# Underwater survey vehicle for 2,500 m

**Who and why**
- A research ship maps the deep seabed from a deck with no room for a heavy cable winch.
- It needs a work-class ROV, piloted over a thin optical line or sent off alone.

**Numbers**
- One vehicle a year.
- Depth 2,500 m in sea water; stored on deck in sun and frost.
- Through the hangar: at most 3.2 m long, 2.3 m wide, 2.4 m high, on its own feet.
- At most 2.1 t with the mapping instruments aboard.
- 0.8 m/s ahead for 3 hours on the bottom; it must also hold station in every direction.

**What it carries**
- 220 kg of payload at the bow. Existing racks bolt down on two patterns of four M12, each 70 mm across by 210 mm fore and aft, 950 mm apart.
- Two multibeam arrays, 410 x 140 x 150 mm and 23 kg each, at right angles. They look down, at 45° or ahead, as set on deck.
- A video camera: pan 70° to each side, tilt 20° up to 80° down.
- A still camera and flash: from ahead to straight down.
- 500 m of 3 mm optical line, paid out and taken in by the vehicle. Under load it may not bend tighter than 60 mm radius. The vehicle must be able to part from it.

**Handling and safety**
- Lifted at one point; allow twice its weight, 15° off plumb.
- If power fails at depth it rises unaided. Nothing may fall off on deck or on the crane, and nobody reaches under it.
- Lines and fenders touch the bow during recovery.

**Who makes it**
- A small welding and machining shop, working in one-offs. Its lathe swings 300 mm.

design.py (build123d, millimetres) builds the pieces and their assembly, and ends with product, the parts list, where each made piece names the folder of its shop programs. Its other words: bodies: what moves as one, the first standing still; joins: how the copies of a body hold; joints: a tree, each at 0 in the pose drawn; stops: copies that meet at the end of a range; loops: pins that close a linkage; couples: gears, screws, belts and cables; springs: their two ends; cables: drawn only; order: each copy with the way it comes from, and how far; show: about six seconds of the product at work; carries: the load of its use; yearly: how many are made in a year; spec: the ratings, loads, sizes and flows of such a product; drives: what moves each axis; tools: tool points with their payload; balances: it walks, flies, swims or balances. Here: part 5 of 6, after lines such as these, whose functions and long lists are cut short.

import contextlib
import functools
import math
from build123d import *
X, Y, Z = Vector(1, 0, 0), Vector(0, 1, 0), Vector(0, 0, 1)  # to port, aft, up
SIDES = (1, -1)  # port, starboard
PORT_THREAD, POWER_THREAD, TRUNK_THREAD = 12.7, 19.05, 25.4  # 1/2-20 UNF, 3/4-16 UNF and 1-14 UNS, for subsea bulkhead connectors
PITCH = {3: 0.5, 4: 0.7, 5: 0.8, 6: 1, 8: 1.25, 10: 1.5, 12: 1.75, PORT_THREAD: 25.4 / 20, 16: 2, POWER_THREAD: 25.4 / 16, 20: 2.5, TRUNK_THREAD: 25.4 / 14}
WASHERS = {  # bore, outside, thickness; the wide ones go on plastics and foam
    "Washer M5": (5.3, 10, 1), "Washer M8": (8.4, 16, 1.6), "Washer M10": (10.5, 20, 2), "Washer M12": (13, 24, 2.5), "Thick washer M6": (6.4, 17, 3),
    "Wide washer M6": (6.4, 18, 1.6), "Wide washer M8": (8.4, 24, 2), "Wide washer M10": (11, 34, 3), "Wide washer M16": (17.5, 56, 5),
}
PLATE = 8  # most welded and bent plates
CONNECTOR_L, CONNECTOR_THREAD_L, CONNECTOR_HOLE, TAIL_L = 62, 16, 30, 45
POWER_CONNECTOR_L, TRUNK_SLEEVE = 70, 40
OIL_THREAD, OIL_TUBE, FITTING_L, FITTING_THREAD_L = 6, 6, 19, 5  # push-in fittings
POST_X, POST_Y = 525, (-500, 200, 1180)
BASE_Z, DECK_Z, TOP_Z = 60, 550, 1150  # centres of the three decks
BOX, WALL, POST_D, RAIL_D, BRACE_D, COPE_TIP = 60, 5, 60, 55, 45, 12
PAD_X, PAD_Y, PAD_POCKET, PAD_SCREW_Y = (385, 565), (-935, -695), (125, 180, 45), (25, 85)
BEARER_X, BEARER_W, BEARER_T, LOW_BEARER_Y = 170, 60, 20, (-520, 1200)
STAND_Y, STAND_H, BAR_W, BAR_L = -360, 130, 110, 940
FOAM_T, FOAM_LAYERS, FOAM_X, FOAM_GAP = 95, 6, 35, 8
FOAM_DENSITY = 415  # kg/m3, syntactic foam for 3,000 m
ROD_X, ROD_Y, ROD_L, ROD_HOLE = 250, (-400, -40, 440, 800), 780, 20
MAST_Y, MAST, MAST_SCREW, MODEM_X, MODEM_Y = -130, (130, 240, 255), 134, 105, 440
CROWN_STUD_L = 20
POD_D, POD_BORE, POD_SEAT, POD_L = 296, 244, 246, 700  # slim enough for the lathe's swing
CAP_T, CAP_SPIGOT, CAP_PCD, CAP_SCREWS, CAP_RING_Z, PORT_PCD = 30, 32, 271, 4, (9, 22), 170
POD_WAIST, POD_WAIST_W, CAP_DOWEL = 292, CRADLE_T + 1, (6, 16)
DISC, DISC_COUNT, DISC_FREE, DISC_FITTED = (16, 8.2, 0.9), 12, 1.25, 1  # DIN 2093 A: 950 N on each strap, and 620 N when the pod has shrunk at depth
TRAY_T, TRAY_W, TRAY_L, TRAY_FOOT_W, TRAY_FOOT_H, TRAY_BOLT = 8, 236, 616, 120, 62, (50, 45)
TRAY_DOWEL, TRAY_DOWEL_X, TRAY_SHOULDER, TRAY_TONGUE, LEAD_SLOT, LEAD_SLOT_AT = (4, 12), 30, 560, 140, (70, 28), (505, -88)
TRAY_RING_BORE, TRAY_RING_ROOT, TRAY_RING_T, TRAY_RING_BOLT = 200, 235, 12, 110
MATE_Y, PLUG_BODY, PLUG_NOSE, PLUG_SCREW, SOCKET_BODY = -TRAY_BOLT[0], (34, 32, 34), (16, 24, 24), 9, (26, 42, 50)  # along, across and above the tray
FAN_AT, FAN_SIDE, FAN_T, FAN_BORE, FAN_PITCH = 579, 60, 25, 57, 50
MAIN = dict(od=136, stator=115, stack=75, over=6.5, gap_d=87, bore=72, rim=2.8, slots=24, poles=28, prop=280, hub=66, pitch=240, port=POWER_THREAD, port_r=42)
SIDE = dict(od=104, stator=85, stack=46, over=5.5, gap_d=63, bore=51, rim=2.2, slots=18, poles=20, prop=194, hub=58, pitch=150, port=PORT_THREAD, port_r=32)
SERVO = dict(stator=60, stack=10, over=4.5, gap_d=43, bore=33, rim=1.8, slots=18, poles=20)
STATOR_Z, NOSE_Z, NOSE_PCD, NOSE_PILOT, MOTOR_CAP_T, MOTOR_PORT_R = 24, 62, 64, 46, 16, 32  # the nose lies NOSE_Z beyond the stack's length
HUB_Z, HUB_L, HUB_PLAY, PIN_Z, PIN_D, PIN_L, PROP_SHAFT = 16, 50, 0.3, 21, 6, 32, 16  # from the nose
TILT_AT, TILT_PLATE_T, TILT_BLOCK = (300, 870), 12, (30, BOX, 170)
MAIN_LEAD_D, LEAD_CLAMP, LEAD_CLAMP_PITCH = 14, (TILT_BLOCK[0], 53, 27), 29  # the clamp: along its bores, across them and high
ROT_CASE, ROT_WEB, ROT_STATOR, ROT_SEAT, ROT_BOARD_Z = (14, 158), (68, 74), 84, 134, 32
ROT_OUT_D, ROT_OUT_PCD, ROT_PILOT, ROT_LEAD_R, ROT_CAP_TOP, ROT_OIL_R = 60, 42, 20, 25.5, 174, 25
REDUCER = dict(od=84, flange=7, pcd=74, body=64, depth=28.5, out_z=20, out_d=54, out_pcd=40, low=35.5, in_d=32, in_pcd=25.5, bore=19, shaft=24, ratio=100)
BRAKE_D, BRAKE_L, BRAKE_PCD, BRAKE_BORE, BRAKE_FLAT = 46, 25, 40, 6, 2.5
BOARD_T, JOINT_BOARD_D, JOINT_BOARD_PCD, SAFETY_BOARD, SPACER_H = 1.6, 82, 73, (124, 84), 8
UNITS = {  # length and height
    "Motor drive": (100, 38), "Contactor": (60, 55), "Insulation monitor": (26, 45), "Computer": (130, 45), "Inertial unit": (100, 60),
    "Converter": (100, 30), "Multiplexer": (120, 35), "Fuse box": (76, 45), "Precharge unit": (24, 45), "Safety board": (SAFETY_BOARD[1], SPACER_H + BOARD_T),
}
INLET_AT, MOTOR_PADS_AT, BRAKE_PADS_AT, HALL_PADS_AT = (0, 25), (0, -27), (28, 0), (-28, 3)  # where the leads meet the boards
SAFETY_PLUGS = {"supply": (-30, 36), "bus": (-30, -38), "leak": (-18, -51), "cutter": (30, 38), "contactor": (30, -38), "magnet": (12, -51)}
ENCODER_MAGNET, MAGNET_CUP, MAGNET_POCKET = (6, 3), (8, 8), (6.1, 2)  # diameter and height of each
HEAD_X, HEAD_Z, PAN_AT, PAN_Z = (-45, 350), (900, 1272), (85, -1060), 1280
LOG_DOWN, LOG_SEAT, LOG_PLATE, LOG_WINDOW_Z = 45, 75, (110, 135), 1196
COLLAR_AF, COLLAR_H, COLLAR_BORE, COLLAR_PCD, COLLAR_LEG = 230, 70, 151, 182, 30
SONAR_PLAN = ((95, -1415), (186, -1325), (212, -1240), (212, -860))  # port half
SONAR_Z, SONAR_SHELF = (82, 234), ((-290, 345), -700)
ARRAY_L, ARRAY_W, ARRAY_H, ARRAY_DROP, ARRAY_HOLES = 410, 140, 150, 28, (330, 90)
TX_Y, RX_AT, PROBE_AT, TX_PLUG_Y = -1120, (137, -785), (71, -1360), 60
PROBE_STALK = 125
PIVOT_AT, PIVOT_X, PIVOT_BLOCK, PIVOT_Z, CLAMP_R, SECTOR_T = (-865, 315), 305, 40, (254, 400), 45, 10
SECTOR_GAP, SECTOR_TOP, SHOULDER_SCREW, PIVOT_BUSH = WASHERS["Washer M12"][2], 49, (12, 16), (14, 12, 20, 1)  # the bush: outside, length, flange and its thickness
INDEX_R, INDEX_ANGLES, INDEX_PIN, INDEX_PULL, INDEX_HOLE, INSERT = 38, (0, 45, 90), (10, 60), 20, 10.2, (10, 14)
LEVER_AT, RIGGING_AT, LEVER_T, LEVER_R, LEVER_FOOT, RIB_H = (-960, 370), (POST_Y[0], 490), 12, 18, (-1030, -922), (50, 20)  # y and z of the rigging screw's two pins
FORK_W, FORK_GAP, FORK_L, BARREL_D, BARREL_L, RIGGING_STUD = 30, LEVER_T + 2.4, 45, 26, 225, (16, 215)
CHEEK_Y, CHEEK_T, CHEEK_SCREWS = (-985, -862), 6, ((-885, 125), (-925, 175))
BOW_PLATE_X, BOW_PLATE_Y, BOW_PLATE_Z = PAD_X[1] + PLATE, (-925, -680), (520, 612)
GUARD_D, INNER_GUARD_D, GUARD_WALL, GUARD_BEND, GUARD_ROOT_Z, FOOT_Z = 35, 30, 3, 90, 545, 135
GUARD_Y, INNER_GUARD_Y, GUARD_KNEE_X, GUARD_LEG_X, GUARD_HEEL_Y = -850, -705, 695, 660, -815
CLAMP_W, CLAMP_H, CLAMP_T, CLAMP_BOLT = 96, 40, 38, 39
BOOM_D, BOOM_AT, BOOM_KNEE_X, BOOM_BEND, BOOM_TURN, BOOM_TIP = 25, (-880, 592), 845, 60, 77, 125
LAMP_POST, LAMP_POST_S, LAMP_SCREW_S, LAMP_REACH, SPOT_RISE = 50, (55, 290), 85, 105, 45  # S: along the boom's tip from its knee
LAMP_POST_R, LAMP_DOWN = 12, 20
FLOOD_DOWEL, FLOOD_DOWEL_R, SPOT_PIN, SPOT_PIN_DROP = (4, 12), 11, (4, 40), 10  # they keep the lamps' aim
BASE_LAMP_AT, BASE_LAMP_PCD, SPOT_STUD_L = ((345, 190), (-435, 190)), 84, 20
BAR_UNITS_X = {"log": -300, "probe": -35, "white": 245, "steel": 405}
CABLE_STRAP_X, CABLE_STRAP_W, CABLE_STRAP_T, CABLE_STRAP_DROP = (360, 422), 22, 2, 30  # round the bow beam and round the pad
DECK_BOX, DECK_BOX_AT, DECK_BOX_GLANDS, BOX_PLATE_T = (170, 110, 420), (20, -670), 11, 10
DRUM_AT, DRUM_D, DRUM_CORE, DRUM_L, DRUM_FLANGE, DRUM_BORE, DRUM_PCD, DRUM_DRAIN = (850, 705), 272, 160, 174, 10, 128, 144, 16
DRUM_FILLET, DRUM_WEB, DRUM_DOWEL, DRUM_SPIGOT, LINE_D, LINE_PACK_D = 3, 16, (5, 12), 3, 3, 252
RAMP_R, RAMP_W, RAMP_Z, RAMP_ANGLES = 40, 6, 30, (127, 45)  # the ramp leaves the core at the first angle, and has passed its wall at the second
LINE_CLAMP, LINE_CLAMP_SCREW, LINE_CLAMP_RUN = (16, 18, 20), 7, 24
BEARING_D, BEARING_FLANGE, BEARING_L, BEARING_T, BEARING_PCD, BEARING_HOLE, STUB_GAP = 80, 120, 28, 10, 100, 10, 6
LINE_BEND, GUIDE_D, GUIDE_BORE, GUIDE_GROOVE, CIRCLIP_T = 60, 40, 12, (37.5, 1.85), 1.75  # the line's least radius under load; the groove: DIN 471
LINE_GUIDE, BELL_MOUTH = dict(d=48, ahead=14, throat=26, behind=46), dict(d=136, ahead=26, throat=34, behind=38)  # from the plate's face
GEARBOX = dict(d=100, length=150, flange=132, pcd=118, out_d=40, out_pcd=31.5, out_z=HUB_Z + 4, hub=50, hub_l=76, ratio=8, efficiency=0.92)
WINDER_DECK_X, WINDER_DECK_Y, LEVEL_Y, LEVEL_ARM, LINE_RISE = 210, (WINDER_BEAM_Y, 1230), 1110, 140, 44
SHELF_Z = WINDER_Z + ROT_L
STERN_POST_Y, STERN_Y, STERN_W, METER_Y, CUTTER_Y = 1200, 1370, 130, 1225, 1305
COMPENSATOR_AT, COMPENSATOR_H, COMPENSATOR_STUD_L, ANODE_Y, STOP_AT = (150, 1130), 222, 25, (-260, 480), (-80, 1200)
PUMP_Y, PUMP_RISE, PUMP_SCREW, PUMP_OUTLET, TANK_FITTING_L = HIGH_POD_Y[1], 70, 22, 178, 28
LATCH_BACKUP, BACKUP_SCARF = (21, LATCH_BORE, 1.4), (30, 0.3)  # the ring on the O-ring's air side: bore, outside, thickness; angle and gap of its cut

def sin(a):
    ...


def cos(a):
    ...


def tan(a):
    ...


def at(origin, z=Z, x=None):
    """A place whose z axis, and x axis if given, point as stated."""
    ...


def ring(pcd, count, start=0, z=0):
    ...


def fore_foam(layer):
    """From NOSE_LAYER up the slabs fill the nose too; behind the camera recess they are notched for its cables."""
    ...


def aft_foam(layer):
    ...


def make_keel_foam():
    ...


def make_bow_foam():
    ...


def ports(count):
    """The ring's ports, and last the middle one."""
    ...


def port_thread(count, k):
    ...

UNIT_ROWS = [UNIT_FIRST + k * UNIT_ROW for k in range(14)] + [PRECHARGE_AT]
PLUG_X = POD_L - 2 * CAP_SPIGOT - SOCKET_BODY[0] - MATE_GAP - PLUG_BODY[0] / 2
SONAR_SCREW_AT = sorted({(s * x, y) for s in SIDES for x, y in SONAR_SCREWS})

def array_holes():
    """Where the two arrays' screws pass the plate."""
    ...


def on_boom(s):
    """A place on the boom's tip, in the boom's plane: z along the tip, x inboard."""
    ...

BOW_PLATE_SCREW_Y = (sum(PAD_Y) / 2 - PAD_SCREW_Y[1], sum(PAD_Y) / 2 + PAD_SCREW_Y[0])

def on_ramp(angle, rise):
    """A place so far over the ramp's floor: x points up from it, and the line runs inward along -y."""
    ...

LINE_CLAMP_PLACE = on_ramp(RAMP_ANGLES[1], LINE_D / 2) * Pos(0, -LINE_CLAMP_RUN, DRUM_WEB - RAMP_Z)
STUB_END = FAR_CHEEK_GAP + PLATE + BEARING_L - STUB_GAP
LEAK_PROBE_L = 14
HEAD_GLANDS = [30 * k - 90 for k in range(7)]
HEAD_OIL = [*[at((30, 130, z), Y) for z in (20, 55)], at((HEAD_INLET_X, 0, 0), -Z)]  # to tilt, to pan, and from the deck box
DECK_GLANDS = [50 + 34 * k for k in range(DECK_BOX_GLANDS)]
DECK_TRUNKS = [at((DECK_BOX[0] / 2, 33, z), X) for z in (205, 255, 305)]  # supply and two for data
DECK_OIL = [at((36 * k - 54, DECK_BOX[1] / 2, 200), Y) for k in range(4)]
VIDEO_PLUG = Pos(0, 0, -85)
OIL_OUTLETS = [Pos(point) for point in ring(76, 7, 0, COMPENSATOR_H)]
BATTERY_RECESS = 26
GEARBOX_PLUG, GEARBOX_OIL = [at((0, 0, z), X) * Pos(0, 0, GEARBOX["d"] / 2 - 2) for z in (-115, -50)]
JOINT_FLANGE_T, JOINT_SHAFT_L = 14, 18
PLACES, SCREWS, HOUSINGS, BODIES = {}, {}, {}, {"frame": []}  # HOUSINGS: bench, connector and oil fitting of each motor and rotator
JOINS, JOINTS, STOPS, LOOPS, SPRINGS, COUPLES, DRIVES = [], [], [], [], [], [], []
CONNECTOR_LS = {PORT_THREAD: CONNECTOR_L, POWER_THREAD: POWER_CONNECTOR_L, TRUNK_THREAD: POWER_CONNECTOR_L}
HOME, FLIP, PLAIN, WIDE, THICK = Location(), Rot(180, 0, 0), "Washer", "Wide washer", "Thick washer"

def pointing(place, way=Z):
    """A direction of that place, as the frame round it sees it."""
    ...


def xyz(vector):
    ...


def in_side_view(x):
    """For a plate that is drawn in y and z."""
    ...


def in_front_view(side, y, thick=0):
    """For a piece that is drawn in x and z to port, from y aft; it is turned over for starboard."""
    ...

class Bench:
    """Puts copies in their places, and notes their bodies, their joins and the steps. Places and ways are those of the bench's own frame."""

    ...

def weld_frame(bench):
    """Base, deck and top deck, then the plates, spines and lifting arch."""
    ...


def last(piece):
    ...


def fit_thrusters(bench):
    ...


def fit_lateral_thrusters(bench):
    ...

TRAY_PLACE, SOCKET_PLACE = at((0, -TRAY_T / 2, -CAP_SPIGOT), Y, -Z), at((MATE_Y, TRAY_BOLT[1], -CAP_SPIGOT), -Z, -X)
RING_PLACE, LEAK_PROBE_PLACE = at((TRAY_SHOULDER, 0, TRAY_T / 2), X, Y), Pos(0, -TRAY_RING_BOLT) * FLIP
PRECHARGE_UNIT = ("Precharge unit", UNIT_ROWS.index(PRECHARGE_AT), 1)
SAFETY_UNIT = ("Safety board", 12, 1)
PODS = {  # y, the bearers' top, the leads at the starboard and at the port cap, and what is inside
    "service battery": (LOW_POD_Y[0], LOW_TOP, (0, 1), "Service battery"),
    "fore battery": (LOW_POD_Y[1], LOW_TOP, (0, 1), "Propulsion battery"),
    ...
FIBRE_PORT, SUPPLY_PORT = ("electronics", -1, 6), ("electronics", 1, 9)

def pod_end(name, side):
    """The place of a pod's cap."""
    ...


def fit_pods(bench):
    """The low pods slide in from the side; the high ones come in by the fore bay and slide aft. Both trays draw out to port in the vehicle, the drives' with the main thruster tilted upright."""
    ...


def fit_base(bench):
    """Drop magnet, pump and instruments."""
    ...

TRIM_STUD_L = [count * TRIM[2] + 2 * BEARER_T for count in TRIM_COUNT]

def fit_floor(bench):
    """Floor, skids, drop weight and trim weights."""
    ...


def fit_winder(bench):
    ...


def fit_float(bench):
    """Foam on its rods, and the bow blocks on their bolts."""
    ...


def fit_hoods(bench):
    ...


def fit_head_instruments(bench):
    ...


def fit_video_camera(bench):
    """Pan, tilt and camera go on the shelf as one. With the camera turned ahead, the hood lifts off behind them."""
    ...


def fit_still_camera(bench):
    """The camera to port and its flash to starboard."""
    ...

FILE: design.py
def fit_rigging_screw(bench):
    """It locks itself and carries the sonar head at every angle, with 1.6 kN at most, so that index pin and clamp screws are worked unloaded. 39 turns of 7 N m swing the head through 90 degrees."""
    lug, lever = Vector(0, *RIGGING_AT), Vector(0, *LEVER_AT)
    raised = Vector(0, *PIVOT_AT) + (lever - Vector(0, *PIVOT_AT)).rotate(Axis.X, -90)
    along, ends = (lever - lug).normalized(), ((lug, "Rigging lug", "frame", "rigging barrel"), (lever, "Sonar lever", "sonar head", "rigging fork"))
    for pin, plate, body, _ in ends:
        bench.on(at(pin + X * LEVER_T / 2, X), body).put("Pivot bush", HOME, Z * 20, press=[last(plate)])
    parts = bench.unit([("Rigging barrel", at(lug, along, X), "rigging barrel"), ("Rigging fork", at(lever, -along, X), "rigging fork")], -Z * 40, Y * 60, (Z - X) * 40, -Y * 1000)
    for pin, _, _, body in ends:
        cheek = bench.on(at(pin - X * FORK_W / 2, X), body)
        cheek.put("Fork pin", HOME, Z * 55)
        cheek.nuts(10, [FLIP], PLAIN, Z * 25)
    bench.on(Pos(lug)).hinge("rigging barrel", "rigging barrel", X)
    JOINTS.append({"name": "rigging screw", "type": "slide", "on": "rigging barrel", "moves": "rigging fork", "at": xyz(lug + along * (FORK_L + BARREL_L)), "axis": xyz(-along),
                   "range": [0, round((lever - lug).length - (raised - lug).length, 1)], "holds_by": parts, "after": {"index pin": INDEX_PULL}})
    LOOPS.append({"between": ["rigging fork", "sonar head"], "at": xyz(lever), "axis": xyz(X)})

def fit_sonar_head(bench):
    """The bracket is welded and has cooled before the arrays and the housing go on."""
    top, side, (transmit, receive) = SONAR_Z[1] + PLATE, SONAR_PLAN[-1][0], array_holes()
    block = PIVOT_X - PIVOT_BLOCK / 2
    inside = block - SECTOR_GAP - SECTOR_T
    seats = lambda x, rise=0: [at((s * x, PIVOT_AT[0], PIVOT_AT[1] + rise), -X * s) for s in SIDES]
    with bench.group("sonar head", HOME, -Y * 300, body="sonar head") as head:
        plate = head.put("Sonar plate", Pos(0, 0, SONAR_Z[1]))
        sectors = head.put_all("Sector", [at((x, *PIVOT_AT), X, Y) for x in (inside, -inside - SECTOR_T)], weld=[plate])
        cheeks = head.put_all("Sonar cheek", [in_side_view(side), in_side_view(-side - CHEEK_T)], -Y * 150, weld=[plate])
        rib = head.put("Sonar rib", Pos(0, 0, top) * in_front_view(1, LEVER_FOOT[1], PLATE), weld=[plate, *cheeks])
        head.put("Sonar lever", in_side_view(-LEVER_T / 2), weld=[plate, rib])
        for seat, sector in zip(seats(block - SECTOR_GAP), sectors):
            head.on(seat).put("Pivot bush", FLIP, -Z * 20, press=[sector])
        head.put_all("Array spacer", [Pos(x, y, SONAR_Z[1] - ARRAY_DROP) for x, y in transmit + receive], -Z * 20)
        head.put("Transmit array", Pos(0, TX_Y, SONAR_Z[1] - ARRAY_DROP) * Rot(0, 0, 90), -Z * 100)
        head.put("Receive array", Pos(*RX_AT, SONAR_Z[1] - ARRAY_DROP), -Z * 100)
        head.screws(8, 50, [(x, y, top) for x, y in transmit + receive])
        above, beside = [Pos(x, y, SONAR_Z[1]) for x, y in SONAR_SCREW_AT], [at((s * side, y, z), X * s) for s in SIDES for y, z in CHEEK_SCREWS]
        with head.group("sonar housing", HOME, -Z * 220) as housing:
            housing.put("Sonar housing")
            housing.screw_in("Thread insert", above + beside, Z * 20)
        head.screws(6, 20, [place * Pos(0, 0, PLATE) for place in above], THICK)
        head.screws(6, 20, [place * Pos(0, 0, CHEEK_T) for place in beside])
        head.unit([("Sound speed probe", Pos(*PROBE_AT, top)), ("Probe head", Pos(*PROBE_AT, top + PROBE_STALK))], Z * 30)
    bench.screw_in("Shoulder screw", seats(block), Z * 45)
    shims = bench.put_all("Washer M12", seats(block, -CLAMP_R), -Y * 100)  # picked to fill the gap that the welding leaves
    screws = [bench.screws(12, 40, [seat], PLAIN, out=[Z * 110, pointing(seat.inverse()) * 60])[0] for seat in seats(inside, -CLAMP_R)]
    index = bench.on(seats(block + PIVOT_BLOCK, INDEX_R)[1] * FLIP, "index pin")
    index.put("Index pin", HOME, Z * 70)
    JOINTS.append({"name": "index pin", "type": "slide", "on": "frame", "moves": "index pin", "at": xyz(index.frame.position), "axis": xyz(-X), "range": [0, INDEX_PIN[1] + 5], "comes_out": True})
    bench.on(Pos(0, *PIVOT_AT)).hinge("sonar head", "sonar head", -X, range=[0, 90], holds_by=[sectors[0], shims[0]], after={"index pin": INDEX_PULL})
    STOPS.append({"joint": "index pin", "at": 0, "between": [last("Index pin"), last("Pivot block")]})
    STOPS.extend({"joint": "sonar head", "at": end, "between": [sectors[0], screws[0]]} for end in (0, 90))
    fit_rigging_screw(bench)
    for piece, x, member in zip(("Beam strap", "Pad strap"), CABLE_STRAP_X, ("Bow beam-1", "Corner pad-1")):
        bench.steps.append({"put": [bench.copy(piece, in_side_view(x))], "in_place": "tied"})
        JOINS.append([last(piece), member, "tie"])


def fit_guards(bench):
    """Each side's guards and boom are one weldment; the lamps stand on the boom."""
    for s, side, post in zip(SIDES, ("Port", "Starboard"), ("Lower post-1", "Lower post-4")):
        out = (X * s - Y).normalized()
        collar = bench.on(at((s * POST_X, POST_Y[0], FOOT_Z), out, Z.cross(out)))
        boom = in_front_view(s, BOOM_AT[0])
        with bench.group(f"{side.lower()} guard", HOME, out * 200) as guard:
            plate = guard.put("Bow plate", in_side_view(s * PAD_X[1] - PLATE * (s < 0)))
            tube = guard.put(f"{side} guard", HOME, X * s * 50, weld=[plate])
            guard.put("Inner guard", in_front_view(s, INNER_GUARD_Y), Z * 40, X * s * 100, weld=[plate, tube])
            foot = guard.put("Guard foot", collar.frame * at((0, 0, 0), -Y, X), -out * 30, weld=[tube])
            guard.put("Boom", boom, X * s * 50, weld=[plate])
        bench.screws(10, 25, [at((s * BOW_PLATE_X, y, DECK_Z), X * s) for y in BOW_PLATE_SCREW_Y], PLAIN)
        collar.put("Post clamp", at((0, 0, 0), Y, X), -Z * 35, -X * s * 250, clamp=[post])
        collar.screws(8, 60, [(t * CLAMP_BOLT, 0, CLAMP_T) for t in SIDES])
        JOINS.append([foot, post, "clamp"])
        tip = bench.on(boom * on_boom(0))
        holder = tip.put("Lamp post", HOME, Z * 100)
        flood = Pos(LAMP_REACH, 0, LAMP_SCREW_S) * Rot(-s * LAMP_DOWN, 0, 0) * at((0, 0, 0), Y * s, X)
        tip.put("Flood dowel", flood * at((LAMP_POST / 2 - LAMP_REACH - FLOOD_DOWEL[1] / 2, 0, FLOOD_DOWEL_R), X), X * 20, press=[holder])
        tip.unit([("Flood lamp", flood), ("Flood lens", flood * Pos(0, 0, 92))], X * 20, Y * s * 200)
        tip.screws(8, 65, [at((-LAMP_POST / 2, 0, LAMP_SCREW_S), -X)], WIDE)
        spot = at((0, 0, LAMP_POST_S[1] + SPOT_RISE), Y * s, -X * s)
        lamp, _ = tip.unit([("Spot lamp", spot), ("Spot lens", spot * Pos(0, 0, 94))], Z * 40)
        tip.put("Spot pin", at((-SPOT_PIN[1] / 2, 0, LAMP_POST_S[1] - SPOT_PIN_DROP), X), -X * 60, press=[holder, lamp])


vehicle = Bench()
for stage in (weld_frame, fit_head_instruments, fit_winder, fit_lateral_thrusters, fit_base, fit_pods, fit_floor, fit_thrusters, fit_float, fit_hoods, fit_video_camera, fit_still_camera, fit_sonar_head, fit_guards):
    stage(vehicle)


# ---------------------------------------------------------------- cables and hoses

YELLOW, DARK, BLUE = "#e3b21c rubber", "black rubber", "#1766d6 rubber"
LANE_X, BEND, LEAD_BEND = 475, 7, 3.2  # where cables pass the pods' ends; the widest bend outside and in a housing, in diameters
PACK_LANE_X, PACK_LEAD = 485, 5  # where the packs' cables pass the deck rails; from their plugs to the first corner, in diameters
CABLES = []


def plug(piece, tail, copy=0):
    """The body and the place of a plug's end, z outward, on a copy of that piece."""
    name = f"{piece}-{copy + 1}"
    return next(body for body, names in BODIES.items() if name in names), PLACES[piece][copy] * tail


def cable(d, finish, start, end, *corners, bend=BEND, lead=3.5):
    """From plug to plug round the corners: (x, y, z) on the frame, or (x, y, z, body). Each corner becomes a bend; the sharper of two takes more of the run between them."""
    roomy = corners or (end[1].position - start[1].position).length > 8 * d
    leave = lambda body, place: [(body, place.position), (body, (place * Pos(0, 0, lead * d)).position)][:2 if roomy else 1]
    points = [*leave(*start), *[((*corner[3:], "frame")[0], Vector(*corner[:3])) for corner in corners], *leave(*end)[::-1]]
    points[1:-1] = [here for (_, before), here, (_, after) in zip(points, points[1:], points[2:]) if 1 < (here[1] - before).get_angle(after - here[1]) < 179]
    legs = [after - before for (_, before), (_, after) in zip(points, points[1:])]
    sharp = [0, *[tan(leg.get_angle(after) / 2) for leg, after in zip(legs, legs[1:])], 0]
    through = [(*points[0], pointing(start[1]))]
    for k, (body, corner) in enumerate(points[1:-1]):
        cut = sharp[k + 1] * min(bend * d, *[legs[j].length / (sharp[j] + sharp[j + 1]) for j in (k, k + 1)])
        through += [(body, corner - legs[k].normalized() * cut, legs[k]), (body, corner + legs[k + 1].normalized() * cut, legs[k + 1])]
    through.append((*points[-1], -pointing(end[1])))
    kept = [point for point, after in zip(through, [*through[1:], None]) if not after or (point[1] - after[1]).length > d / 2]
    kept[0] = through[0]
    CABLES.append({"d": d, "finish": finish, "through": [[body, xyz(point), xyz(way.normalized())] for body, point, way in kept]})


def wire(d, finish, bench, start, end, *corners):
    """A lead inside a housing, in that housing's frame."""
    cable(d, finish, (bench.body, bench.frame * start), (bench.body, bench.frame * end), *[(*(bench.frame * Pos(corner)).position, bench.body) for corner in corners], bend=LEAD_BEND)


def coil(x, y, z, radius, turns, pitch, start=0):
    """Spare length, coiled upright across the vehicle."""
    return [(x + radius * cos(start + 60 * k), y + pitch * k / 6, z + radius * sin(start + 60 * k)) for k in range(6 * turns + 1)]


def wrap(first, count, pitch):
    """A guard round the last cable, along the middle of so many of its runs."""
    core = CABLES[-1]
    points = core["through"][first:first + count + 1]
    path = Edge.make_spline([Vector(point) for _, point, _ in points], [Vector(way) for *_, way in points])
    turns = round(path.length / pitch)
    for k in range(4, turns - 2):
        CABLES.append({"d": core["d"] + 3, "finish": DARK, "through": [[points[0][0], xyz(path @ (t / turns)), xyz(path % (t / turns))] for t in (k, k + 0.7)]})


def port(pod, side, k):
    count = PODS[pod][2][side > 0]
    return "frame", pod_end(pod, side) * Pos(ports(count)[k]) * Pos(0, 0, CONNECTOR_LS[port_thread(count, k)])


def lane(pod, side, k, z):
    """The corner that lies over or under a pod's port."""
    return side * LANE_X, port(pod, side, k)[1].position.Y, z


def socket(name):
    """The connector of a rotator or a motor."""
    bench, foot, _ = HOUSINGS[name]
    return bench.body, bench.frame * foot * Pos(0, 0, POWER_CONNECTOR_L if name.endswith("propeller") else CONNECTOR_L)


def oil_port(name):
    bench, _, fitting = HOUSINGS[name]
    return bench.body, bench.frame * fitting * Pos(0, 0, FITTING_L)


def outlet(piece, nipple, copy=0):
    return plug(piece, nipple * Pos(0, 0, FITTING_L), copy)


def gland(side, k):
    return plug("Deck junction box", at((side * (DECK_BOX[0] / 2 + TAIL_L), 0, DECK_GLANDS[k]), X * side))


def trunk(k):
    return plug("Deck junction box", DECK_TRUNKS[k] * Pos(0, 0, TAIL_L))


def head_gland(k):
    return plug("Head junction box", Pos(0, HEAD_GLANDS[k]) * TAIL)


TAIL = Pos(0, 0, -TAIL_L) * FLIP


def top_tail(x, y, z):
    return Pos(x, y, z + TAIL_L)


def clamp_bore(side, bore):
    """y and z of a lead clamp's bore: 1 is the cable's, -1 the hose's. The loops beyond it let the thruster tilt, and are too short to reach its blades."""
    return POST_Y[1] - BOX / 2 - LEAD_CLAMP[2] / 2, TILT_AT[1] + side * bore * LEAD_CLAMP_PITCH / 2


def lay_power():
    """Batteries to the drive and electronics pods, and the drives to their motors. All runs keep out of the stern jet."""
    cable(16, DARK, port("fore battery", 1, 0), port("drives", 1, 3), (PACK_LANE_X, 470, 460), (PACK_LANE_X, 540, 590), lead=PACK_LEAD)
    cable(16, DARK, port("aft battery", -1, 0), port("drives", -1, 2), (-PACK_LANE_X, 690, 460), (-PACK_LANE_X, 630, 590), lead=PACK_LEAD)
    cable(16, DARK, port("service battery", 1, 0), port("electronics", 1, 6), (PACK_LANE_X, -150, 460), (PACK_LANE_X, -215, 590), lead=PACK_LEAD)
    for s, side, k in zip(SIDES, ("port", "starboard"), (2, 3)):
        y, z = clamp_bore(s, 1)
        loop = [(s * 405, y, z), (s * 560, y, z), (s * 660, 5, z), (s * 785, 10, TILT_AT[1])]
        cable(MAIN_LEAD_D, YELLOW, port("drives", s, k), socket(f"{side} propeller"), (s * LANE_X, 300, 680), (s * LANE_X, 75, 680), (s * 410, 75, 820), *loop, bend=4)
    cable(10, YELLOW, port("drives", 1, 0), socket("port vertical"), lane("drives", 1, 0, 990), (LANE_X, -620, 990), (610, -640, 1000), (615, -640, 1190), (700, -640, 1200), (740, -620, 1365))
    cable(10, YELLOW, port("drives", -1, 0), socket("starboard vertical"), lane("drives", -1, 0, 1100), (-LANE_X, 930, 1100), (-LANE_X, 1080, 900), (-610, 1120, 900), (-700, 1260, 1040), (-785, 1260, 1345))
    cable(10, YELLOW, port("drives", 1, 1), socket("bow lateral"), lane("drives", 1, 1, 975), (LANE_X, -690, 975), (300, -760, 1133))
    cable(10, YELLOW, port("drives", 1, 5), socket("stern lateral"), (LANE_X, 620, 930), (270, 660, 935))
    cable(10, YELLOW, port("drives", 1, 4), socket("drum motor"))
    cable(10, DARK, port("drives", -1, 1), plug("Ballast pump", top_tail(-80, 0, 125)), (-LANE_X, 690, 700), (-450, 690, 490), (-450, 400, 490), (-80, PUMP_Y, 490))
    cable(8, DARK, port("electronics", -1, 3), port("drives", -1, 5), lane("electronics", -1, 3, 975), lane("drives", -1, 5, 975))  # drive bus
    cable(8, DARK, port("electronics", -1, 4), port("drives", -1, 4), (-LANE_X, 60, 720), (-LANE_X, 340, 720))  # stop loop


def lay_signals():
    """The electronics pod to what lies aft of the bow beam."""
    cable(8, YELLOW, port("electronics", 1, 0), socket("port tilt"), lane("electronics", 1, 0, 940), (400, -80, 945), (360, 300, 945))
    cable(8, YELLOW, port("electronics", -1, 2), socket("starboard tilt"), lane("electronics", -1, 2, 940), (-400, -80, 945), (-360, 300, 945))
    cable(8, YELLOW, port("electronics", 1, 8), socket("level wind"), lane("electronics", 1, 8, 495), (LANE_X, LEVEL_Y, 495))
    cable(8, DARK, port("electronics", 1, 7), plug("Drop magnet", top_tail(0, -25, 55)), lane("electronics", 1, 7, 480), (400, 100, 480), (0, 235, 480))
    aft = lambda s, k, z: [lane("electronics", s, k, z), (s * 465, 0, z), (s * 465, 900, z)]  # along the deck, under the drive pod's cap
    for s, k, lamp in zip(SIDES, (4, 7), (0, 1)):
        cable(8, DARK, port("electronics", s, k), plug("Base lamp", Pos(0, 0, -70) * TAIL, lamp), lane("electronics", s, k, 465), (s * LANE_X, 60, 465), (*BASE_LAMP_AT[lamp], 400))
        cable(6, DARK, port("electronics", s, 5), plug("Compensator", top_tail(0, 0, COMPENSATOR_H), lamp), *aft(s, 5, 590), (s * 400, COMPENSATOR_AT[1], 965), (s * COMPENSATOR_AT[0], COMPENSATOR_AT[1], 965))
    cable(6, DARK, port("electronics", 1, 1), plug("Gearbox case", GEARBOX_PLUG * Pos(0, 0, TAIL_L)), (465, -80, 850), (465, -50, 600), (465, 760, 600), (216, 780, 820))  # brake
    for k, piece, y, high, z in ((1, "Line cutter", CUTTER_Y, 80, 598), (0, "Line meter", METER_Y, 70, 606)):
        cable(6, DARK, port("electronics", -1, k), plug(piece, top_tail(0, 20, high)), (-465, -420, 800), (-465, -420, z), (-465, 900, z), (-445, y, 975), (-20, y, 975))
    cable(6, DARK, port("electronics", -1, 8), plug("Stop switch", at((-22, 0, 25), -X)), *aft(-1, 8, 614), (-400, STOP_AT[1], 614))
    cable(6, YELLOW, port(*FIBRE_PORT), plug("Rotary joint body", Pos(0, 0, -70) * TAIL), lane(*FIBRE_PORT, 600), (-LANE_X, DRUM_AT[0], 600), (-350, *DRUM_AT))


def lay_line():
    """From the drum through guide, meter and cutter to the stern; and its inner end down the ramp, through the clamp and, slack and in bends of 30 or more, to the rotary joint."""
    def run(*points):
        CABLES.append({"d": LINE_D, "finish": "#e8a21c plastic", "through": [[body, xyz(place.position), xyz(pointing(place))] for body, place in points]})

    lean, line_z, inward = 9, SHELF_Z + LINE_RISE, Rot(90, 0, 0)
    pack = Pos(0, *DRUM_AT) * Rot(-lean, 0, 0) * at((0, 0, (LINE_PACK_D + LINE_D) / 2), Y)
    run(("frame", pack), plug("Line guide", Pos(0, 0, -LINE_GUIDE["throat"]) * FLIP), *[("frame", at((0, y, line_z), Y)) for y in (METER_Y - 14, STERN_Y + BELL_MOUTH["ahead"])])
    clamp = LINE_CLAMP_PLACE * Pos(0, -LINE_CLAMP[0] / 2, RAMP_Z - DRUM_WEB)
    ramp = [on_ramp(angle, LINE_D / 2) * inward for angle in (RAMP_ANGLES[0] - 35, RAMP_ANGLES[1])]
    loop = [clamp * inward, clamp * at((-32, -38, 16), (-cos(30), 0, sin(30))), Pos(0, 0, DRUM_L - 30), Pos(0, 0, DRUM_L + STUB_END + STUB_GAP - JOINT_SHAFT_L)]
    run(*[plug("Drum", place) for place in ramp + loop])


SLEEVE = ((335, -790, 960), (298, -790, 770))


def lay_bow():
    """Three trunks to the deck box, and from there to lamps, cameras, sonar and crown."""
    cable(16, DARK, port(*SUPPLY_PORT), trunk(0), (510, -370, 775), (465, -450, 780), (465, -637, 770))
    cable(12, YELLOW, port("electronics", 1, 2), trunk(2), (492, -380, 900), (LANE_X, -470, 900), (LANE_X, -630, 880), *coil(395, -690, 915, 80, 3, -14, -30)[:-3], (300, -700, 900))
    cable(12, YELLOW, port("electronics", 1, 3), trunk(1), (LANE_X, -440, 820), (460, -600, 830), *coil(420, -745, 940, 85, 3, -13, -60), (490, -795, 990), (390, -800, 1060), *SLEEVE, (285, -790, 700), (270, -700, 700), (250, -650, 846))
    cable(12, YELLOW, gland(1, 5), ("frame", at((905, -600, 680), (-1, 0, -0.2))), (300, -720, 800), (600, -740, 790), (655, -740, 1070), (715, -740, 1135), (740, -740, 1000), (680, -730, 800), (700, -620, 680), (800, -600, 665))  # the arms' lead, blanked off
    cable(30, DARK, ("frame", at((905, -600, 680), (1, 0, 0.3))), ("frame", at((1085, -600, 756), (-1, 0, -0.5))))
    cable(24, "#c8342c rubber", *[("frame", at(a, Vector(b) - Vector(a))) for a, b in (SLEEVE, SLEEVE[::-1])])  # an in-line connector's locking sleeves
    for s, copy, name, unit in zip(SIDES, (0, 1), ("still camera", "flash"), ("Still camera", "Flash body")):
        cable(8, DARK, gland(s, 0), socket(name), (s * 215, -665, 640), (s * 230, -680, 445), (s * 80, -700, 445))
        loop = [(330, -885, 506), (490, -900, 506), (455, -915, 400), (405, -915, 270), (345, -870, 350), (350, -800, 480)] if s > 0 else [(-380, -915, 240), (-510, -880, 295), (-625, -880, 370), (-640, -860, 470)]
        cable(10, YELLOW, gland(s, 1), plug(unit, Pos(0, 0, -COLLAR_H - 10) * TAIL), (s * 215, -800, 674), (s * 215, -810, 480), (s * 215, -915, 485), *loop, (510 * s - 75, -760, 508, name))
        cable(8, YELLOW, gland(s, 2), plug("Flood lamp", Pos(0, 0, -190) * FLIP, copy), (s * 300, -640, 640), (s * 620, -620, 640), (s * 720, -600, 740))
        cable(8, YELLOW, gland(s, 3), plug("Spot lamp", Pos(0, 0, -100) * FLIP, copy), (s * 300, -625, 620), (s * 600, -630, 610), (s * 690, -650, 585), (s * 800, -650, 530), (s * 890, -680, 790))
    for k, finish in enumerate((YELLOW, "#d9822b rubber", YELLOW)):  # spare leads for the payload, strapped under the bow beam
        y, z = -893 + 7 * k, 515 - 8 * (k % 2)
        cable(8, finish, gland(1, 6), ("frame", at((385, y + 15, z), -X)), (254 - 9 * k, -828, 845), (254 - 9 * k, -828, 500), (200 - 9 * k, -828, 435), (200 - 9 * k, -915, 440), (190, y - 30, z), (290, y - 20, z), (340, y, z), (475 + 8 * k, y - 15, z), (470 + 8 * k, y - 30, 440), (400, y - 30, 425), (325, y - 25, 445), (325, y - 5, z))
    hoop = [(230, -1015, 300), (235, -1055, 410), (180, -1060, 500), (80, -1060, 515), (5, -1060, 440)]
    cable(20, BLUE, gland(1, 4), plug("Transmit array", Pos(TX_PLUG_Y, 0, TAIL_L + 15)), (235, -790, 770), (112, -810, 650), (112, -810, 330), (130, -950, 300), *[(*corner, "sonar head") for corner in hoop])
    wrap(8, 5, 24)
    cable(14, DARK, gland(-1, 4), plug("Receive array", at((-ARRAY_L / 2 - TAIL_L - 15, 0, -50), -X)), (-235, -640, 760), (-235, -620, 330), (-190, -650, 160, "sonar head"))
    spare = [(180, -930, 320), (238, -930, 320), (228, -960, 165), (255, -1000, 170), (265, -1000, 245), (190, -1010, 262), (71, -1150, 257)]
    cable(8, DARK, gland(-1, 5), plug("Sound speed probe", at((0, 15, 15), Y)), (-170, -800, 800), (50, -810, 620), (50, -810, 420), (60, -900, 340), *[(*corner, "sonar head") for corner in spare])
    for k, (piece, copy, x) in enumerate((("Down log", 0, "log"), ("Water probe", 0, "probe"), ("Auxiliary camera", 0, "white"), ("Auxiliary camera", 1, "steel"))):
        s, number = (-1, 6 + k) if k < 3 else (1, 8)
        cable(8, YELLOW, gland(s, number), plug(piece, TAIL, copy), (s * (215 + 10 * k), -580, 780), (s * (215 + 10 * k), -580, 400 - 12 * k), (BAR_UNITS_X[x], STAND_Y, 400 - 12 * k))
    cable(6, DARK, plug("Mast", TAIL), gland(-1, 10), (0, MAST_Y, 1260), (0, -585, 1260), (0, -585, 980), (-135, -585, 980))
    cable(6, DARK, plug("Modem", Pos(0, 0, -CROWN_STUD_L) * FLIP), gland(1, 9), (30, MODEM_Y, 1790), (30, MODEM_Y, 1600), (0, MODEM_Y, 1500), (0, MODEM_Y, 1240), (0, -570, 1240), (0, -570, 946), (175, -570, 946))


def lay_head():
    cable(10, YELLOW, gland(1, 10), head_gland(0), (190, -820, 990))  # supplies and the rotators' bus
    cable(10, YELLOW, gland(1, 7), head_gland(3), (200, -760, 930), (150, -830, 1090))  # video and data
    cable(6, DARK, head_gland(1), plug("Head camera", TAIL), (235, -905, 1040), (225, -905, 942))
    cable(6, DARK, head_gland(2), plug("Scanning sonar", TAIL), (240, -895, 1120))
    cable(7, "#2f9a62 rubber", gland(-1, 9), plug("Front log", TAIL), (-170, -720, 930), (-90, -930, 880), (-68, -930, 1200), (-60, -1000, 1210))
    cable(6, DARK, head_gland(4), socket("camera pan"), (120, -915, 1190), (PAN_AT[0], -950, LOG_WINDOW_Z))
    cable(8, DARK, head_gland(5), socket("camera tilt"), (215, -900, 1250), (130, -900, 1340), (50, -935, 1380), (-40, -975, 1400), (-65, -1030, 1480), (-75, -1140, 1490), (20, -1130, 1440, "camera pan"), (20, -1215, 1480, "camera pan"))
    cable(8, DARK, head_gland(6), plug("Video camera", VIDEO_PLUG * TAIL), (150, -890, 1320), (85, -885, 1420), (85, -885, 1640), (85, -980, 1800), (110, -1030, 1800))


def lay_oil():
    """The port compensator keeps the seven motors full; the starboard one the junction boxes and the seven rotators."""
    hose = functools.partial(cable, OIL_TUBE, DARK)
    motors, boxes = [[outlet("Compensator", nipple, copy) for nipple in OIL_OUTLETS] for copy in (0, 1)]
    deck, head = [outlet("Deck junction box", nipple) for nipple in DECK_OIL], [outlet("Head junction box", nipple) for nipple in HEAD_OIL]
    under = lambda x: [(x, 930, 860), (x, 700, 860), (x, 600, 950)]  # under the stern jet and over the drive pod
    hose(motors[0], oil_port("drum motor"), (300, 1100, 880), (440, 960, 740))
    hose(boxes[0], outlet("Gearbox case", GEARBOX_OIL), (-60, 1060, 890), (150, 930, 850))
    hose(motors[1], oil_port("stern lateral"), (250, 1170, 930), (215, 900, 978))
    hose(motors[2], oil_port("starboard vertical"), (142, 1250, 930), (-560, 1250, 1000), (-690, 1280, 1060), (-760, 1280, 1350))
    hose(motors[4], oil_port("bow lateral"), (116, 1070, 890), *under(310), (310, -450, 990), (280, -690, 1040), (290, -728, 1165))
    hose(motors[5], oil_port("port vertical"), (170, 1050, 880), *under(355), (455, 400, 1005), (455, -620, 1005), (600, -660, 1015), (603, -660, 1205), (700, -660, 1220), (770, -620, 1350))
    for s, side, k, way in zip(SIDES, ("port", "starboard"), (6, 3), ((220, 1070, 880), (60, 1146, 905))):
        y, z = clamp_bore(s, -1)
        loop = [(s * 430, 420, 935), (s * 420, 240, 935), (s * 420, y, z), (s * 590, y, z), (s * 670, 75, z - s * 10), (s * 735, 75, z - s * 17, f"{side} tilt")]
        hose(motors[k], oil_port(f"{side} propeller"), way, *under(s * 340), *loop)
    hose(boxes[3], oil_port("level wind"), (-260, 1120, 900), (-260, 1120, 505), (-40, 1135, 505))
    hose(boxes[4], oil_port("starboard tilt"), *under(-325), (-330, 320, 945))
    hose(boxes[6], oil_port("port tilt"), (-100, 1040, 900), *under(325), (320, 340, 940), (330, 310, 845))
    hose(boxes[5], deck[0], *under(-290), (-260, -440, 960), (-40, -500, 940))
    for s, name, k in zip(SIDES, ("still camera", "flash"), (2, 1)):
        hose(deck[k], oil_port(name), (s * 40, -555, 740), (s * 40, -555, 450), (s * 60, -690, 360))
    hose(deck[3], head[2], (150, -545, 800), (200, -560, 1000), (250, -680, 1030), (265, -880, 1060))
    hose(head[1], oil_port("camera pan"), (190, -1100, 1320), (150, -1130, 1240), (112, -1090, 1195))
    hose(head[0], oil_port("camera tilt"), (185, -995, 1320), (85, -990, 1345), (-35, -1000, 1385), (-60, -1040, 1465), (-50, -1135, 1468), (10, -1195, 1510, "camera pan"))


def lay_inner_leads():
    for name, (bench, foot, _) in HOUSINGS.items():
        inlet = foot * Pos(0, 0, -CONNECTOR_THREAD_L) * FLIP
        if foot == FLIP:  # a rotator: supply and bus to the board, and from there to motor, Hall sensors and brake
            top = ROT_BOARD_Z + BOARD_T
            wire(2, "red plastic", bench, inlet, Pos(*INLET_AT, ROT_BOARD_Z) * FLIP)
            wire(2.5, "blue plastic", bench, Pos(*MOTOR_PADS_AT, top), Pos(1, -ROT_LEAD_R, ROT_STATOR - SERVO["over"]) * FLIP, (1, -ROT_LEAD_R, 58))
            wire(1.8, "black plastic", bench, Pos(*HALL_PADS_AT, top), Pos(-1.3, -ROT_LEAD_R, ROT_STATOR - SERVO["over"]) * FLIP, (-25, -19, 50), (-1.3, -ROT_LEAD_R, 58))
            wire(1.5, "white plastic", bench, Pos(*BRAKE_PADS_AT, top), at((BRAKE_D / 2, 0, 52), X))
        else:
            size = MAIN if name.endswith("propeller") else SIDE
            wire(6 if size is MAIN else 4, "blue plastic", bench, inlet, Pos(size["gap_d"] / 2 + 2, 0, STATOR_Z - size["over"]) * FLIP)
    for pod, (_, _, counts, load) in PODS.items():
        cap, inlet = Bench(pod_end(pod, 1 if counts[1] else -1)), Pos(0, 0, CAP_T - CONNECTOR_THREAD_L) * FLIP
        if isinstance(load, str):
            wire(10, "red plastic", cap, inlet, Pos(0, 0, -CAP_SPIGOT - BATTERY_RECESS))
        elif not load:
            wire(8, "white plastic", cap, inlet, at((0, 8 - POD_BORE / 2, -120), Y), (0, 0, -120))  # dip tube, so that the pump draws water, not air


FEEDS = {  # the unit, or the safety board's plug, that each lead of the port and of the starboard cap goes to
    "drives": ((0, 1, 4, 8, 5, 2), (3, 6, 8, 7, 10, 9)),
    "electronics": ((8, 8, 6, 6, 7, 0, 7, "magnet", 8), (1, "cutter", 8, 1, "contactor", 0, 6, 7, "contactor")),
}
LEAD_LANE = 88  # over the units

def lay_trays():
    """From each connector to its unit, the starboard ones by the tray's socket and plug; a supply and bus lead links the units and the fan. A lead changes face beside the foot or through the slot."""
    def terminal(unit, along=0, across=0):
        piece, row, face = SAFETY_UNIT if unit in SAFETY_PLUGS else unit
        along, across = SAFETY_PLUGS.get(unit, SAFETY_PLUGS["supply"]) if piece == "Safety board" else (along, across)
        return at((-across, face * (UNITS[piece][1] + TRAY_T / 2), -CAP_SPIGOT - UNIT_ROWS[row] - along), Y * face)

    def over(place, z=None):
        x, y, own = place.position
        return x, math.copysign(LEAD_LANE, y), z or own

    for pod, feeds in FEEDS.items():
        cap, units = Bench(pod_end(pod, 1)), PODS[pod][3]
        far, count, clear = Bench(pod_end(pod, -1)), len(feeds[0]), -CAP_SPIGOT - 16
        slot_x, slot_z, plug_z = -LEAD_SLOT_AT[1], -CAP_SPIGOT - LEAD_SLOT_AT[0], -CAP_SPIGOT - PLUG_X + PLUG_BODY[0] / 2
        for k, ((x, y, _), near_unit, far_unit) in enumerate(zip(ports(count), *[[unit if unit in SAFETY_PLUGS else units[unit] for unit in row] for row in feeds])):
            d, inlet = 4 if port_thread(PODS[pod][2][1], k) == PORT_THREAD else 7, at((x, y, CAP_T - CONNECTOR_THREAD_L), -Z)
            end = terminal(near_unit, -6, 8 * k - 28)
            face = round(pointing(end).Y)
            round_edge = [(math.copysign(104, x), -face * v, clear) for v in (20, -20)] + [(math.copysign(70, x), face * 75, clear - 6)] if y * face < 1 else [(x, y, clear - 10)]
            wire(d, "red plastic", cap, inlet, end, *[(x, y, clear)] * (y * face < 1), *round_edge, over(end, clear - 40), over(end))
            d, z, above = 4 if pod == "electronics" else d, clear - 6, y > TRAY_BOLT[1] / 2
            beside = at((MATE_Y + 4 * k - 12, TRAY_T / 2 + SOCKET_BODY[2] * above, z + 8 * (not above)), Y if above else -Y)
            level = 78 if above else -40
            swing = [(0.8 * x, level, z), (beside.position.X, level, beside.position.Z)] * (abs(y) < TRAY_BOLT[1])
            wire(d, "red plastic", far, inlet, beside, (x, y, z - d), *swing)
            end = terminal(far_unit, 6, 8 * k - 28)
            way = [(slot_x, 25, slot_z - 25), (slot_x, -45, slot_z + 5 * k - 10), (45, -LEAD_LANE, slot_z + 5 * k - 10)] if end.position.Y < 0 else [(45, LEAD_LANE - 8, plug_z + (15 if far_unit == "contactor" else 30))]
            wire(d, "red plastic", cap, Pos(-MATE_Y + 8 * (k % 2) + 4, 14 + 2.5 * k, plug_z), end, *way, over(end))
        if pod == "electronics":  # bus and heartbeat; and the middle port's lead, which dives under the tray to the fuse box
            start, bus, end = terminal(units[1], 40, -30), terminal("bus"), terminal(units[7], -20)
            wire(3, "white plastic", cap, start, bus, over(start), over(bus))
            wire(7, "red plastic", cap, at((0, 0, CAP_T - CONNECTOR_THREAD_L), -Z), end, (0, -8, -CAP_SPIGOT - 4), over(end, clear - 20), over(end))
        else:  # from the precharge unit to both poles of the contactor, and to its coil
            start, end = terminal(PRECHARGE_UNIT, -6, -40), terminal(units[8], -20, -25)
            wire(4, "white plastic", cap, start, end, over(start), *[(slot_x + 8, s * 45, end.position.Z) for s in SIDES], over(end))
        probe, guard = TRAY_PLACE * RING_PLACE * LEAK_PROBE_PLACE * Pos(0, 0, LEAK_PROBE_L), terminal("leak" if pod == "electronics" else units[9], 0, -30)
        wire(2, "white plastic", cap, probe, guard, (slot_x, -60, slot_z), (slot_x, 60, slot_z), over(guard))
        chain = sorted([unit for unit in units if unit != PRECHARGE_UNIT], key=lambda unit: unit[2] * (unit[1] + 1))
        for before, after in zip(chain, chain[1:]):
            start, end = terminal(before, 6 * before[2], -40), terminal(after, -6 * after[2], -40)
            round_edge = [(104, -30, -55), (104, 30, -55)] * (before[2] != after[2])
            wire(7 if pod == "drives" else 4, "black plastic", cap, start, end, over(start), *round_edge, over(end))
        for along, finish in ((0, "black plastic"), (3, "red plastic")):
            start, fan = terminal(units[1] if pod == "electronics" else chain[-2], 6 + along, 40), at((-FAN_SIDE / 2, TRAY_T / 2 + 4, -CAP_SPIGOT - FAN_AT - along), -X)
            wire(2, finish, cap, start, fan, over(start), (-60, LEAD_LANE, fan.position.Z + 40), (-60, 40, fan.position.Z))


for stage in (lay_power, lay_signals, lay_line, lay_bow, lay_head, lay_oil, lay_inner_leads, lay_trays):
    stage()


# ---------------------------------------------------------------- what each piece is

ALLOY, SHEET_ALLOY, STEEL = "aluminium 6061-T6", "aluminium 5052-H32", "stainless steel 316"
FOAM_SLABS = {f"{end} foam {layer}": slab(layer) for end, slab in (("Fore", fore_foam), ("Aft", aft_foam)) for layer in range(1, FOAM_LAYERS + 1)} | {"Keel foam": make_keel_foam(), "Bow foam": make_bow_foam()}
MADE = [  # material, finish, pieces
    (ALLOY, "aluminium", "Fore rail, Aft rail, End rail, Cross rail, Lower post, Knee, Bolt sleeve, Rod sleeve, Low bearer, Magnet bridge, Stand, Instrument bar, Deck rail, Cross beam, Corner pad, Bow beam, Deck stringer, Box plate, High bearer, "
     "Winder deck, Stern post, Stern gusset, Anchor lug, Hanger, Sonar post, Pivot block, Sonar stay, Upper post, Port top rail, Starboard top rail, Top bow beam, Fore stringer, Aft stringer, Bow brace, Aft brace, "
     "Tilt block, Tilt plate, Outrigger, Spine, Head plate, Pan shelf, Arch plate, Crown plate, Sonar plate, Sector, Sonar cheek, Array spacer, Log plate, Bow plate, Guard foot, Post clamp, Rotor hub, Magnet cup, "
     "Base tube, Latch lug, Tray ring, Sonar lever, Sonar rib, Rigging lug, Beacon bar"),
    (SHEET_ALLOY, "#3b3d40 paint", "Band"),
    (SHEET_ALLOY, "aluminium", "Stern shelf, Tray, Winder cheek, Level arm, Tilt bracket, Camera foot"),
    ("aluminium 6061-T4", "aluminium", "Port guard, Starboard guard, Inner guard, Boom"),
    (ALLOY, "#25262a anodised", "Pod cradle, Main motor case, Side motor case, Main motor cap, Side motor cap, Saddle, Saddle clamp, Gearbox adapter, Drum, Drum end, Drum bearing"),
    (ALLOY, "dark grey anodised aluminium", "Rotator case, Rotator foot, Rotator cap, Pod tube, Tank cap"),
    ("aluminium 7075-T6", "dark grey anodised aluminium", "Battery cap, Drive cap, Electronics cap, Trunk cap"),  # the sea only presses these; their stretched faces are dry
    ("aluminium 3003-H14", "black paint", "Flash reflector"),
    (ALLOY, "aluminium", "Reflector stay"),
    (STEEL, "black paint", "Pod strap"),  # the coat keeps it off the aluminium
    (STEEL, "stainless steel", "Main motor shaft, Side motor shaft, Rotator output, Encoder rod, Anchor bush, Latch body, Ballast pipe"),
    ("stainless steel 304", "stainless steel", "Latch spring"),
    ("phosphor bronze", "bronze", "Latch bolt"),
    ("structural steel S355", "dark grey paint", "Lifting eye"),
    ("mild steel S235", "dark grey paint", "Drop weight"),
    ("mild steel S235", "zinc steel", "Trim weight"),
    ("phenolic laminate", "#7a4a26 plastic", "Eye shim"),
    ("HDPE", "black plastic", "Fore floor, Middle floor, Aft floor, Skid, Sonar housing, Thruster guard"),
    ("acetal (POM)", "black plastic", "Lamp post, Line guide, Bell mouth"),
    ("acetal (POM)", "white plastic", "Camera collar, Collar leg"),
    ("PA12", "black plastic", "Port propeller, Starboard propeller, Side propeller, Side duct"),
    ("PA12", "#1f5fb4 plastic", "Main duct"),
    ("ASA", "#f2d81c plastic", "Nose hood, Nose rim, Fore hood, Aft hood"),
    ("FR4", "green", "Joint board, Safety board"),
]


def thread(d, start, way, length, male=False):
    return {"male": male, "d": d, "pitch": PITCH[d], "from": xyz(start), "to": xyz(Vector(start) + Vector(way) * length)}


def tapped(d, points, way, length):
    return [thread(d, point, way, length) for point in points]


def stud(d, length, start=(0, 0, 0), way=-Z):
    return [thread(d, start, way, length, male=True)]


def foot_taps(reach):
    return tapped(6, ring(2 * reach, 2, 90), Z, 14)


def bought(name, finish, grams=None, material=None, threads=None):
    entry = {"bought": name, "finish": finish, "grams": grams, "material": material, "threads": threads}
    return {key: value for key, value in entry.items() if value is not None}


def stainless(name, **more):
    return bought(name, "stainless steel", material=STEEL, **more)


def seal(name, compound="NBR"):
    return bought(name, "black rubber", material=f"rubber {compound}")


def parts_of(name, **parts):
    """One unit in several pieces; each part is (finish, grams) or (finish, grams, threads)."""
    return {piece.replace("_", " "): bought(name, finish, grams, threads=threads[0] if threads else None) for piece, (finish, grams, *threads) in parts.items()}


BLACK, RED, GLASS, CASE = "black plastic", "#b5271a plastic", "clear", "aluminium"
COLLAR_TAPS, ARRAY_TAPS = tapped(8, ring(COLLAR_PCD, 4, 45), Z, 14), tapped(8, [(a * ARRAY_HOLES[0] / 2, b * ARRAY_HOLES[1] / 2, 0) for a in SIDES for b in SIDES], -Z, 20)
BOUGHT = {
    **{piece: stainless(f"{'ISO7380' if piece.startswith('Button') else 'ISO4762'} M{d}x{length}") for piece, (d, length) in SCREWS.items()},  # A4-70; those without a lock nut go in with thread locker
    **{piece: stainless(f"socket screw M{d}x{length} with an O-ring under its head", threads=stud(d, length)) for piece, (d, length) in SCREWS.items() if piece.startswith("Sealing")},
    **{f"Lock nut M{d}": stainless(f"ISO7040 M{d}") for d in (6, 8, 10, 12, 16, 20)},
    **{piece: stainless("wide washer {} x {} x {}".format(*size) if piece.startswith(WIDE) else piece.replace(PLAIN, "ISO7089").replace(THICK, "thick washer DIN 7349")) for piece, size in WASHERS.items()},
    "Tie rod": stainless(f"ROD M16x{ROD_L}"),
    "Aft tie rod": stainless(f"ROD M16x{ROD_L - FOAM_T}"),
    **{f"{end} trim stud": stainless(f"ROD M12x{long}") for end, long in zip(("Fore", "Aft"), TRIM_STUD_L)},
    **{piece: stainless("ISO2338 {}x{}".format(*size)) for piece, size in (("Drive pin", (PIN_D, PIN_L)), ("Cap dowel", CAP_DOWEL), ("Tray dowel", TRAY_DOWEL), ("Drum dowel", DRUM_DOWEL), ("Flood dowel", FLOOD_DOWEL), ("Spot pin", SPOT_PIN))},
    "Spring stack": stainless(f"stack of {DISC_COUNT} disc springs DIN 2093 A, 16 x 8.2 x 0.9, in series, {DISC_COUNT * DISC_FREE} free", grams=6.3),
    "Shoulder screw": stainless("shoulder screw 12 x 16, M10, ISO 7379", grams=40, threads=stud(10, 16)),
    "Fork pin": stainless(f"shoulder screw 12 x {FORK_W}, M10, ISO 7379", grams=52, threads=stud(10, 16)),
    **parts_of("rigging screw M16, fork and fork, stainless 316, 315 to 480 long, 10 kN working load", Rigging_barrel=("stainless steel", 760), Rigging_fork=("stainless steel", 500)),
    "Index pin": stainless("ball lock pin 10 x 55, button handle", grams=70),
    "Thread insert": stainless("threaded insert M6, outside M10 x 14", grams=5, threads=stud(*INSERT) + [thread(6, (0, 0, 0), -Z, INSERT[1])]),
    "Pivot bush": bought("flanged plain bush 12 x 14 x 12, flange 20, plastic", "dark grey plastic", 1, "PA6"),
    "Stub bush": bought("plain bush 40 x 44 x 10, plastic, for running in sea water", "dark grey plastic", 4, "acetal (POM)"),
    "Rod bush": bought("sintered bronze bush 3 x 6 x 4", "bronze", 0.6, "sintered bronze"),
    **{piece: bought(f"syntactic foam buoyancy block for 3,000 m, {FOAM_DENSITY} kg/m3, tested to 375 bar, {slab.volume / 1e6:.1f} L", "#d9b418 plastic", round(slab.volume * FOAM_DENSITY / 1e6, -1), "epoxy with hollow glass spheres")
       for piece, slab in FOAM_SLABS.items()},
    **{piece: bought(f"hook-and-loop cable strap 22 x {long}", "black fabric", long // 50, "fabric") for piece, long in (("Beam strap", 400), ("Pad strap", 750))},
    "Circlip": stainless(f"shaft circlip DIN 471 {GUIDE_D} x {CIRCLIP_T}"),
    "Board spacer": bought("round spacer 4.3 x 8 x 8", "white plastic", material="PA6"),
    **{f"O-ring {size}": seal(f"ORING {size}") for size in ("21x2.5", "82x2.5", "112x2.5", "235x5", "238x5")},
    "Back-up ring": bought("split back-up ring {} x {} x {}, PTFE".format(*LATCH_BACKUP), "white plastic", 0.4, "PTFE") | {"flexible": True},
    "Motor seal": seal("pressure shaft seal 20 x 35 x 7 with dust lip, 5 bar at 2,000 rpm", "FKM"),
    "Rotator seal": seal("pressure shaft seal 60 x 80 x 8 with dust lip, 5 bar", "FKM"),
    "Bearing inner ring": bought("BEARING 6005", "steel"),
    "Bearing outer ring": bought("BEARING 6005", "steel"),
    # The two thruster motors are stock laminations, stacked to length and wound to order.
    **parts_of("frameless motor 115 x 75 with Hall sensors, 150 V, 12.3 N m, 34 peak", Main_stator=("copper", 2016), Main_rotor=("steel", 1000)),
    **parts_of("frameless motor 85 x 46 with Hall sensors, 150 V, 4.8 N m, 13 peak", Side_stator=("copper", 751), Side_rotor=("steel", 354)),
    **parts_of("frameless motor 60 x 10 with Hall sensors, 48 V, 0.5 N m, 5.5 A", Servo_stator=("copper", 138), Servo_rotor=("steel", 54)),
    **parts_of("strain wave reducer, hollow unit 17, 100 to 1, 24 N m, bore 19", Reducer_housing=("steel", 680),
               Reducer_output=("steel", 200, tapped(3, ring(REDUCER["out_pcd"], 12, 0, REDUCER["out_z"]), -Z, 4.5)), Reducer_input=("steel", 120, tapped(3, ring(REDUCER["in_pcd"], 6, 0, -REDUCER["low"]), Z, 4.5))),
    **parts_of("spring-applied brake with wet-running linings, 48 V 6 W, 0.5 N m in oil", Brake_body=("blackened steel", 177), Brake_disc=("steel", 13)),
    **parts_of("planetary gearbox 8 to 1 with flange output, sealed and oil-filled, 50 N m, 100 peak, with spring-applied brake 48 V 20 W, 8 N m", Gearbox_case=("#25262a anodised", 2600, tapped(5, ring(NOSE_PCD, 4, 45), -Z, 12)),
               Gearbox_output=("stainless steel", 900, tapped(5, ring(GEARBOX["out_pcd"], 6, 0, GEARBOX["out_z"]), -Z, 12)), Gearbox_input=("stainless steel", 1000)),
    "Encoder magnet": bought("disc magnet {} x {}, NdFeB N35H, magnetised across".format(*ENCODER_MAGNET), "nickel", 0.6),
    "Connector": bought("wet-mate bulkhead connector 1/2-20 UNF with keyed plug, 600 V, 20 A a contact", "black rubber", 110, threads=stud(PORT_THREAD, CONNECTOR_THREAD_L)),
    "Power connector": bought("wet-mate power bulkhead connector 3/4-16 UNF with keyed plug, 600 V, 4 contacts of 50 A and signal pins", "black rubber", 260, threads=stud(POWER_THREAD, CONNECTOR_THREAD_L)),
    "Supply connector": bought("wet-mate bulkhead connector 1-14 UNS with keyed plug, 600 V, 16 contacts of 10 A", "black rubber", 380, threads=stud(TRUNK_THREAD, CONNECTOR_THREAD_L)),
    "Data connector": stainless("dry-mate bulkhead connector 1-14 UNS with keyed plug, 37 contacts for screened pairs, 600 bar", grams=420, threads=stud(TRUNK_THREAD, CONNECTOR_THREAD_L)),
    "Fibre connector": stainless("optical bulkhead connector 3/4-16 UNF with keyed plug, single-mode fibre, 600 bar", grams=210, threads=stud(POWER_THREAD, CONNECTOR_THREAD_L)),
    "Tray plug": bought("blind-mate rack plug, floating, 5 mm mating range, with 100 A, 40 A, signal and sprung expanded-beam optical contacts", "dark grey plastic", 90),
    "Tray socket": bought("blind-mate rack socket, 5 mm mating range, with 100 A, 40 A, signal and expanded-beam optical contacts", "dark grey plastic", 110),
    "Leak probe": bought("leak probe M8, electrodes at both ends", "white plastic", 8, threads=stud(8, TRAY_RING_T + 2)),
    "Stop switch": bought("subsea stop switch, latching mushroom head, 48 V 2 A, 300 bar", RED, 280, threads=stud(8, PLATE - 1)),
    "Hose fitting": stainless("compression fitting 3/4-16 UNF for 10 mm tube, 400 bar", grams=90, threads=stud(POWER_THREAD, CONNECTOR_THREAD_L)),
    "Oil fitting": stainless("push-in fitting M6 with seal, 6 mm tube, straight", grams=11, threads=stud(OIL_THREAD, FITTING_THREAD_L)),
    "Relief valve": stainless("pressure relief valve 3/4-16 UNF, opens outward at 2 bar, with vacuum test port", grams=95, threads=stud(POWER_THREAD, CONNECTOR_THREAD_L)),
    "Service battery": bought("lithium-ion battery 48 V 6 kWh with protection, thermistors, leak probe, 80 A fuse and contactor", "#3a6ea5 plastic", 48000),
    "Propulsion battery": bought("lithium-ion battery 150 V 6.5 kWh with protection, thermistors, leak probe, 80 A fuse and contactor", "#3a6ea5 plastic", 52000),
    "Motor drive": bought("brushless motor drive 200 V 20 A, 40 A peak", CASE, 450),
    "Contactor": bought("contactor 200 V 200 A with fuse, coil 48 V", BLACK, 430),
    "Precharge unit": bought("precharge unit 200 V with fuse, relay, 47 ohm 50 W resistor and coil output delayed by 1 s, supply 48 V", BLACK, 140),
    "Insulation monitor": bought("insulation monitor 200 V with leak probe input", BLACK, 120),
    "Fuse box": bought("switched and fused outputs, 16 ways, 48 V 100 A", CASE, 380),
    "Fan": bought("tray fan 60 x 25 with solid corners, 24 V 2 W", BLACK, 64),
    "Computer": bought("embedded computer 24 V 25 W", CASE, 700),
    "Inertial unit": bought("fibre gyro inertial unit 24 V 12 W", "#2b4f8a paint", 1200),
    "Converter": bought("DC converter 48 V to 24 V 400 W", CASE, 420),
    "Multiplexer": bought("fibre multiplexer with 8 Ethernet, 4 video and 12 serial channels, 24 V 15 W", CASE, 380),
    "Ballast pump": bought("reversible sea water ballast pump with strainer, shut-off and relief valves, 150 V 900 W, 300 bar", "stainless steel", 14000),
    "Compensator": bought("oil compensator 1 L, 0.3 bar, with level sensor and 7 self-closing outlets", BLACK, 2300, threads=stud(12, COMPENSATOR_STUD_L)),
    "Drop magnet": bought("electric holding magnet, potted, 48 V 12 W, 2,200 N", "zinc steel", 3100),
    "Anode": bought("zinc anode 0.6 kg with M10 stud", "zinc", 650, threads=stud(10, BEARER_T - 4)),
    "Small anode": bought("zinc anode 90 g with M8 stud", "zinc", 90, threads=stud(8, 10)),
    "Line": bought("optical tether 3 mm, 505 m", "#e8a21c plastic", 3840),
    "Line clamp": bought("split cable clamp for 3 mm, rubber lined, for one M4 screw", BLACK, 7, "PA6"),
    "Lead clamp": bought(f"split twin cable clamp for {MAIN_LEAD_D} and {OIL_TUBE} mm, for one M8 screw", BLACK, 40, "PA6"),
    "Line meter": bought("line tension and length meter with driven pinch sheaves and flared guides, 48 V 30 W", BLACK, 700),
    "Line cutter": bought("solenoid line cutter 48 V 3 A", "stainless steel", 950),
    **parts_of("fibre optic rotary joint with drive dog, pressure compensated", Rotary_joint_body=("stainless steel", 750), Rotary_joint_rotor=("stainless steel", 160)),
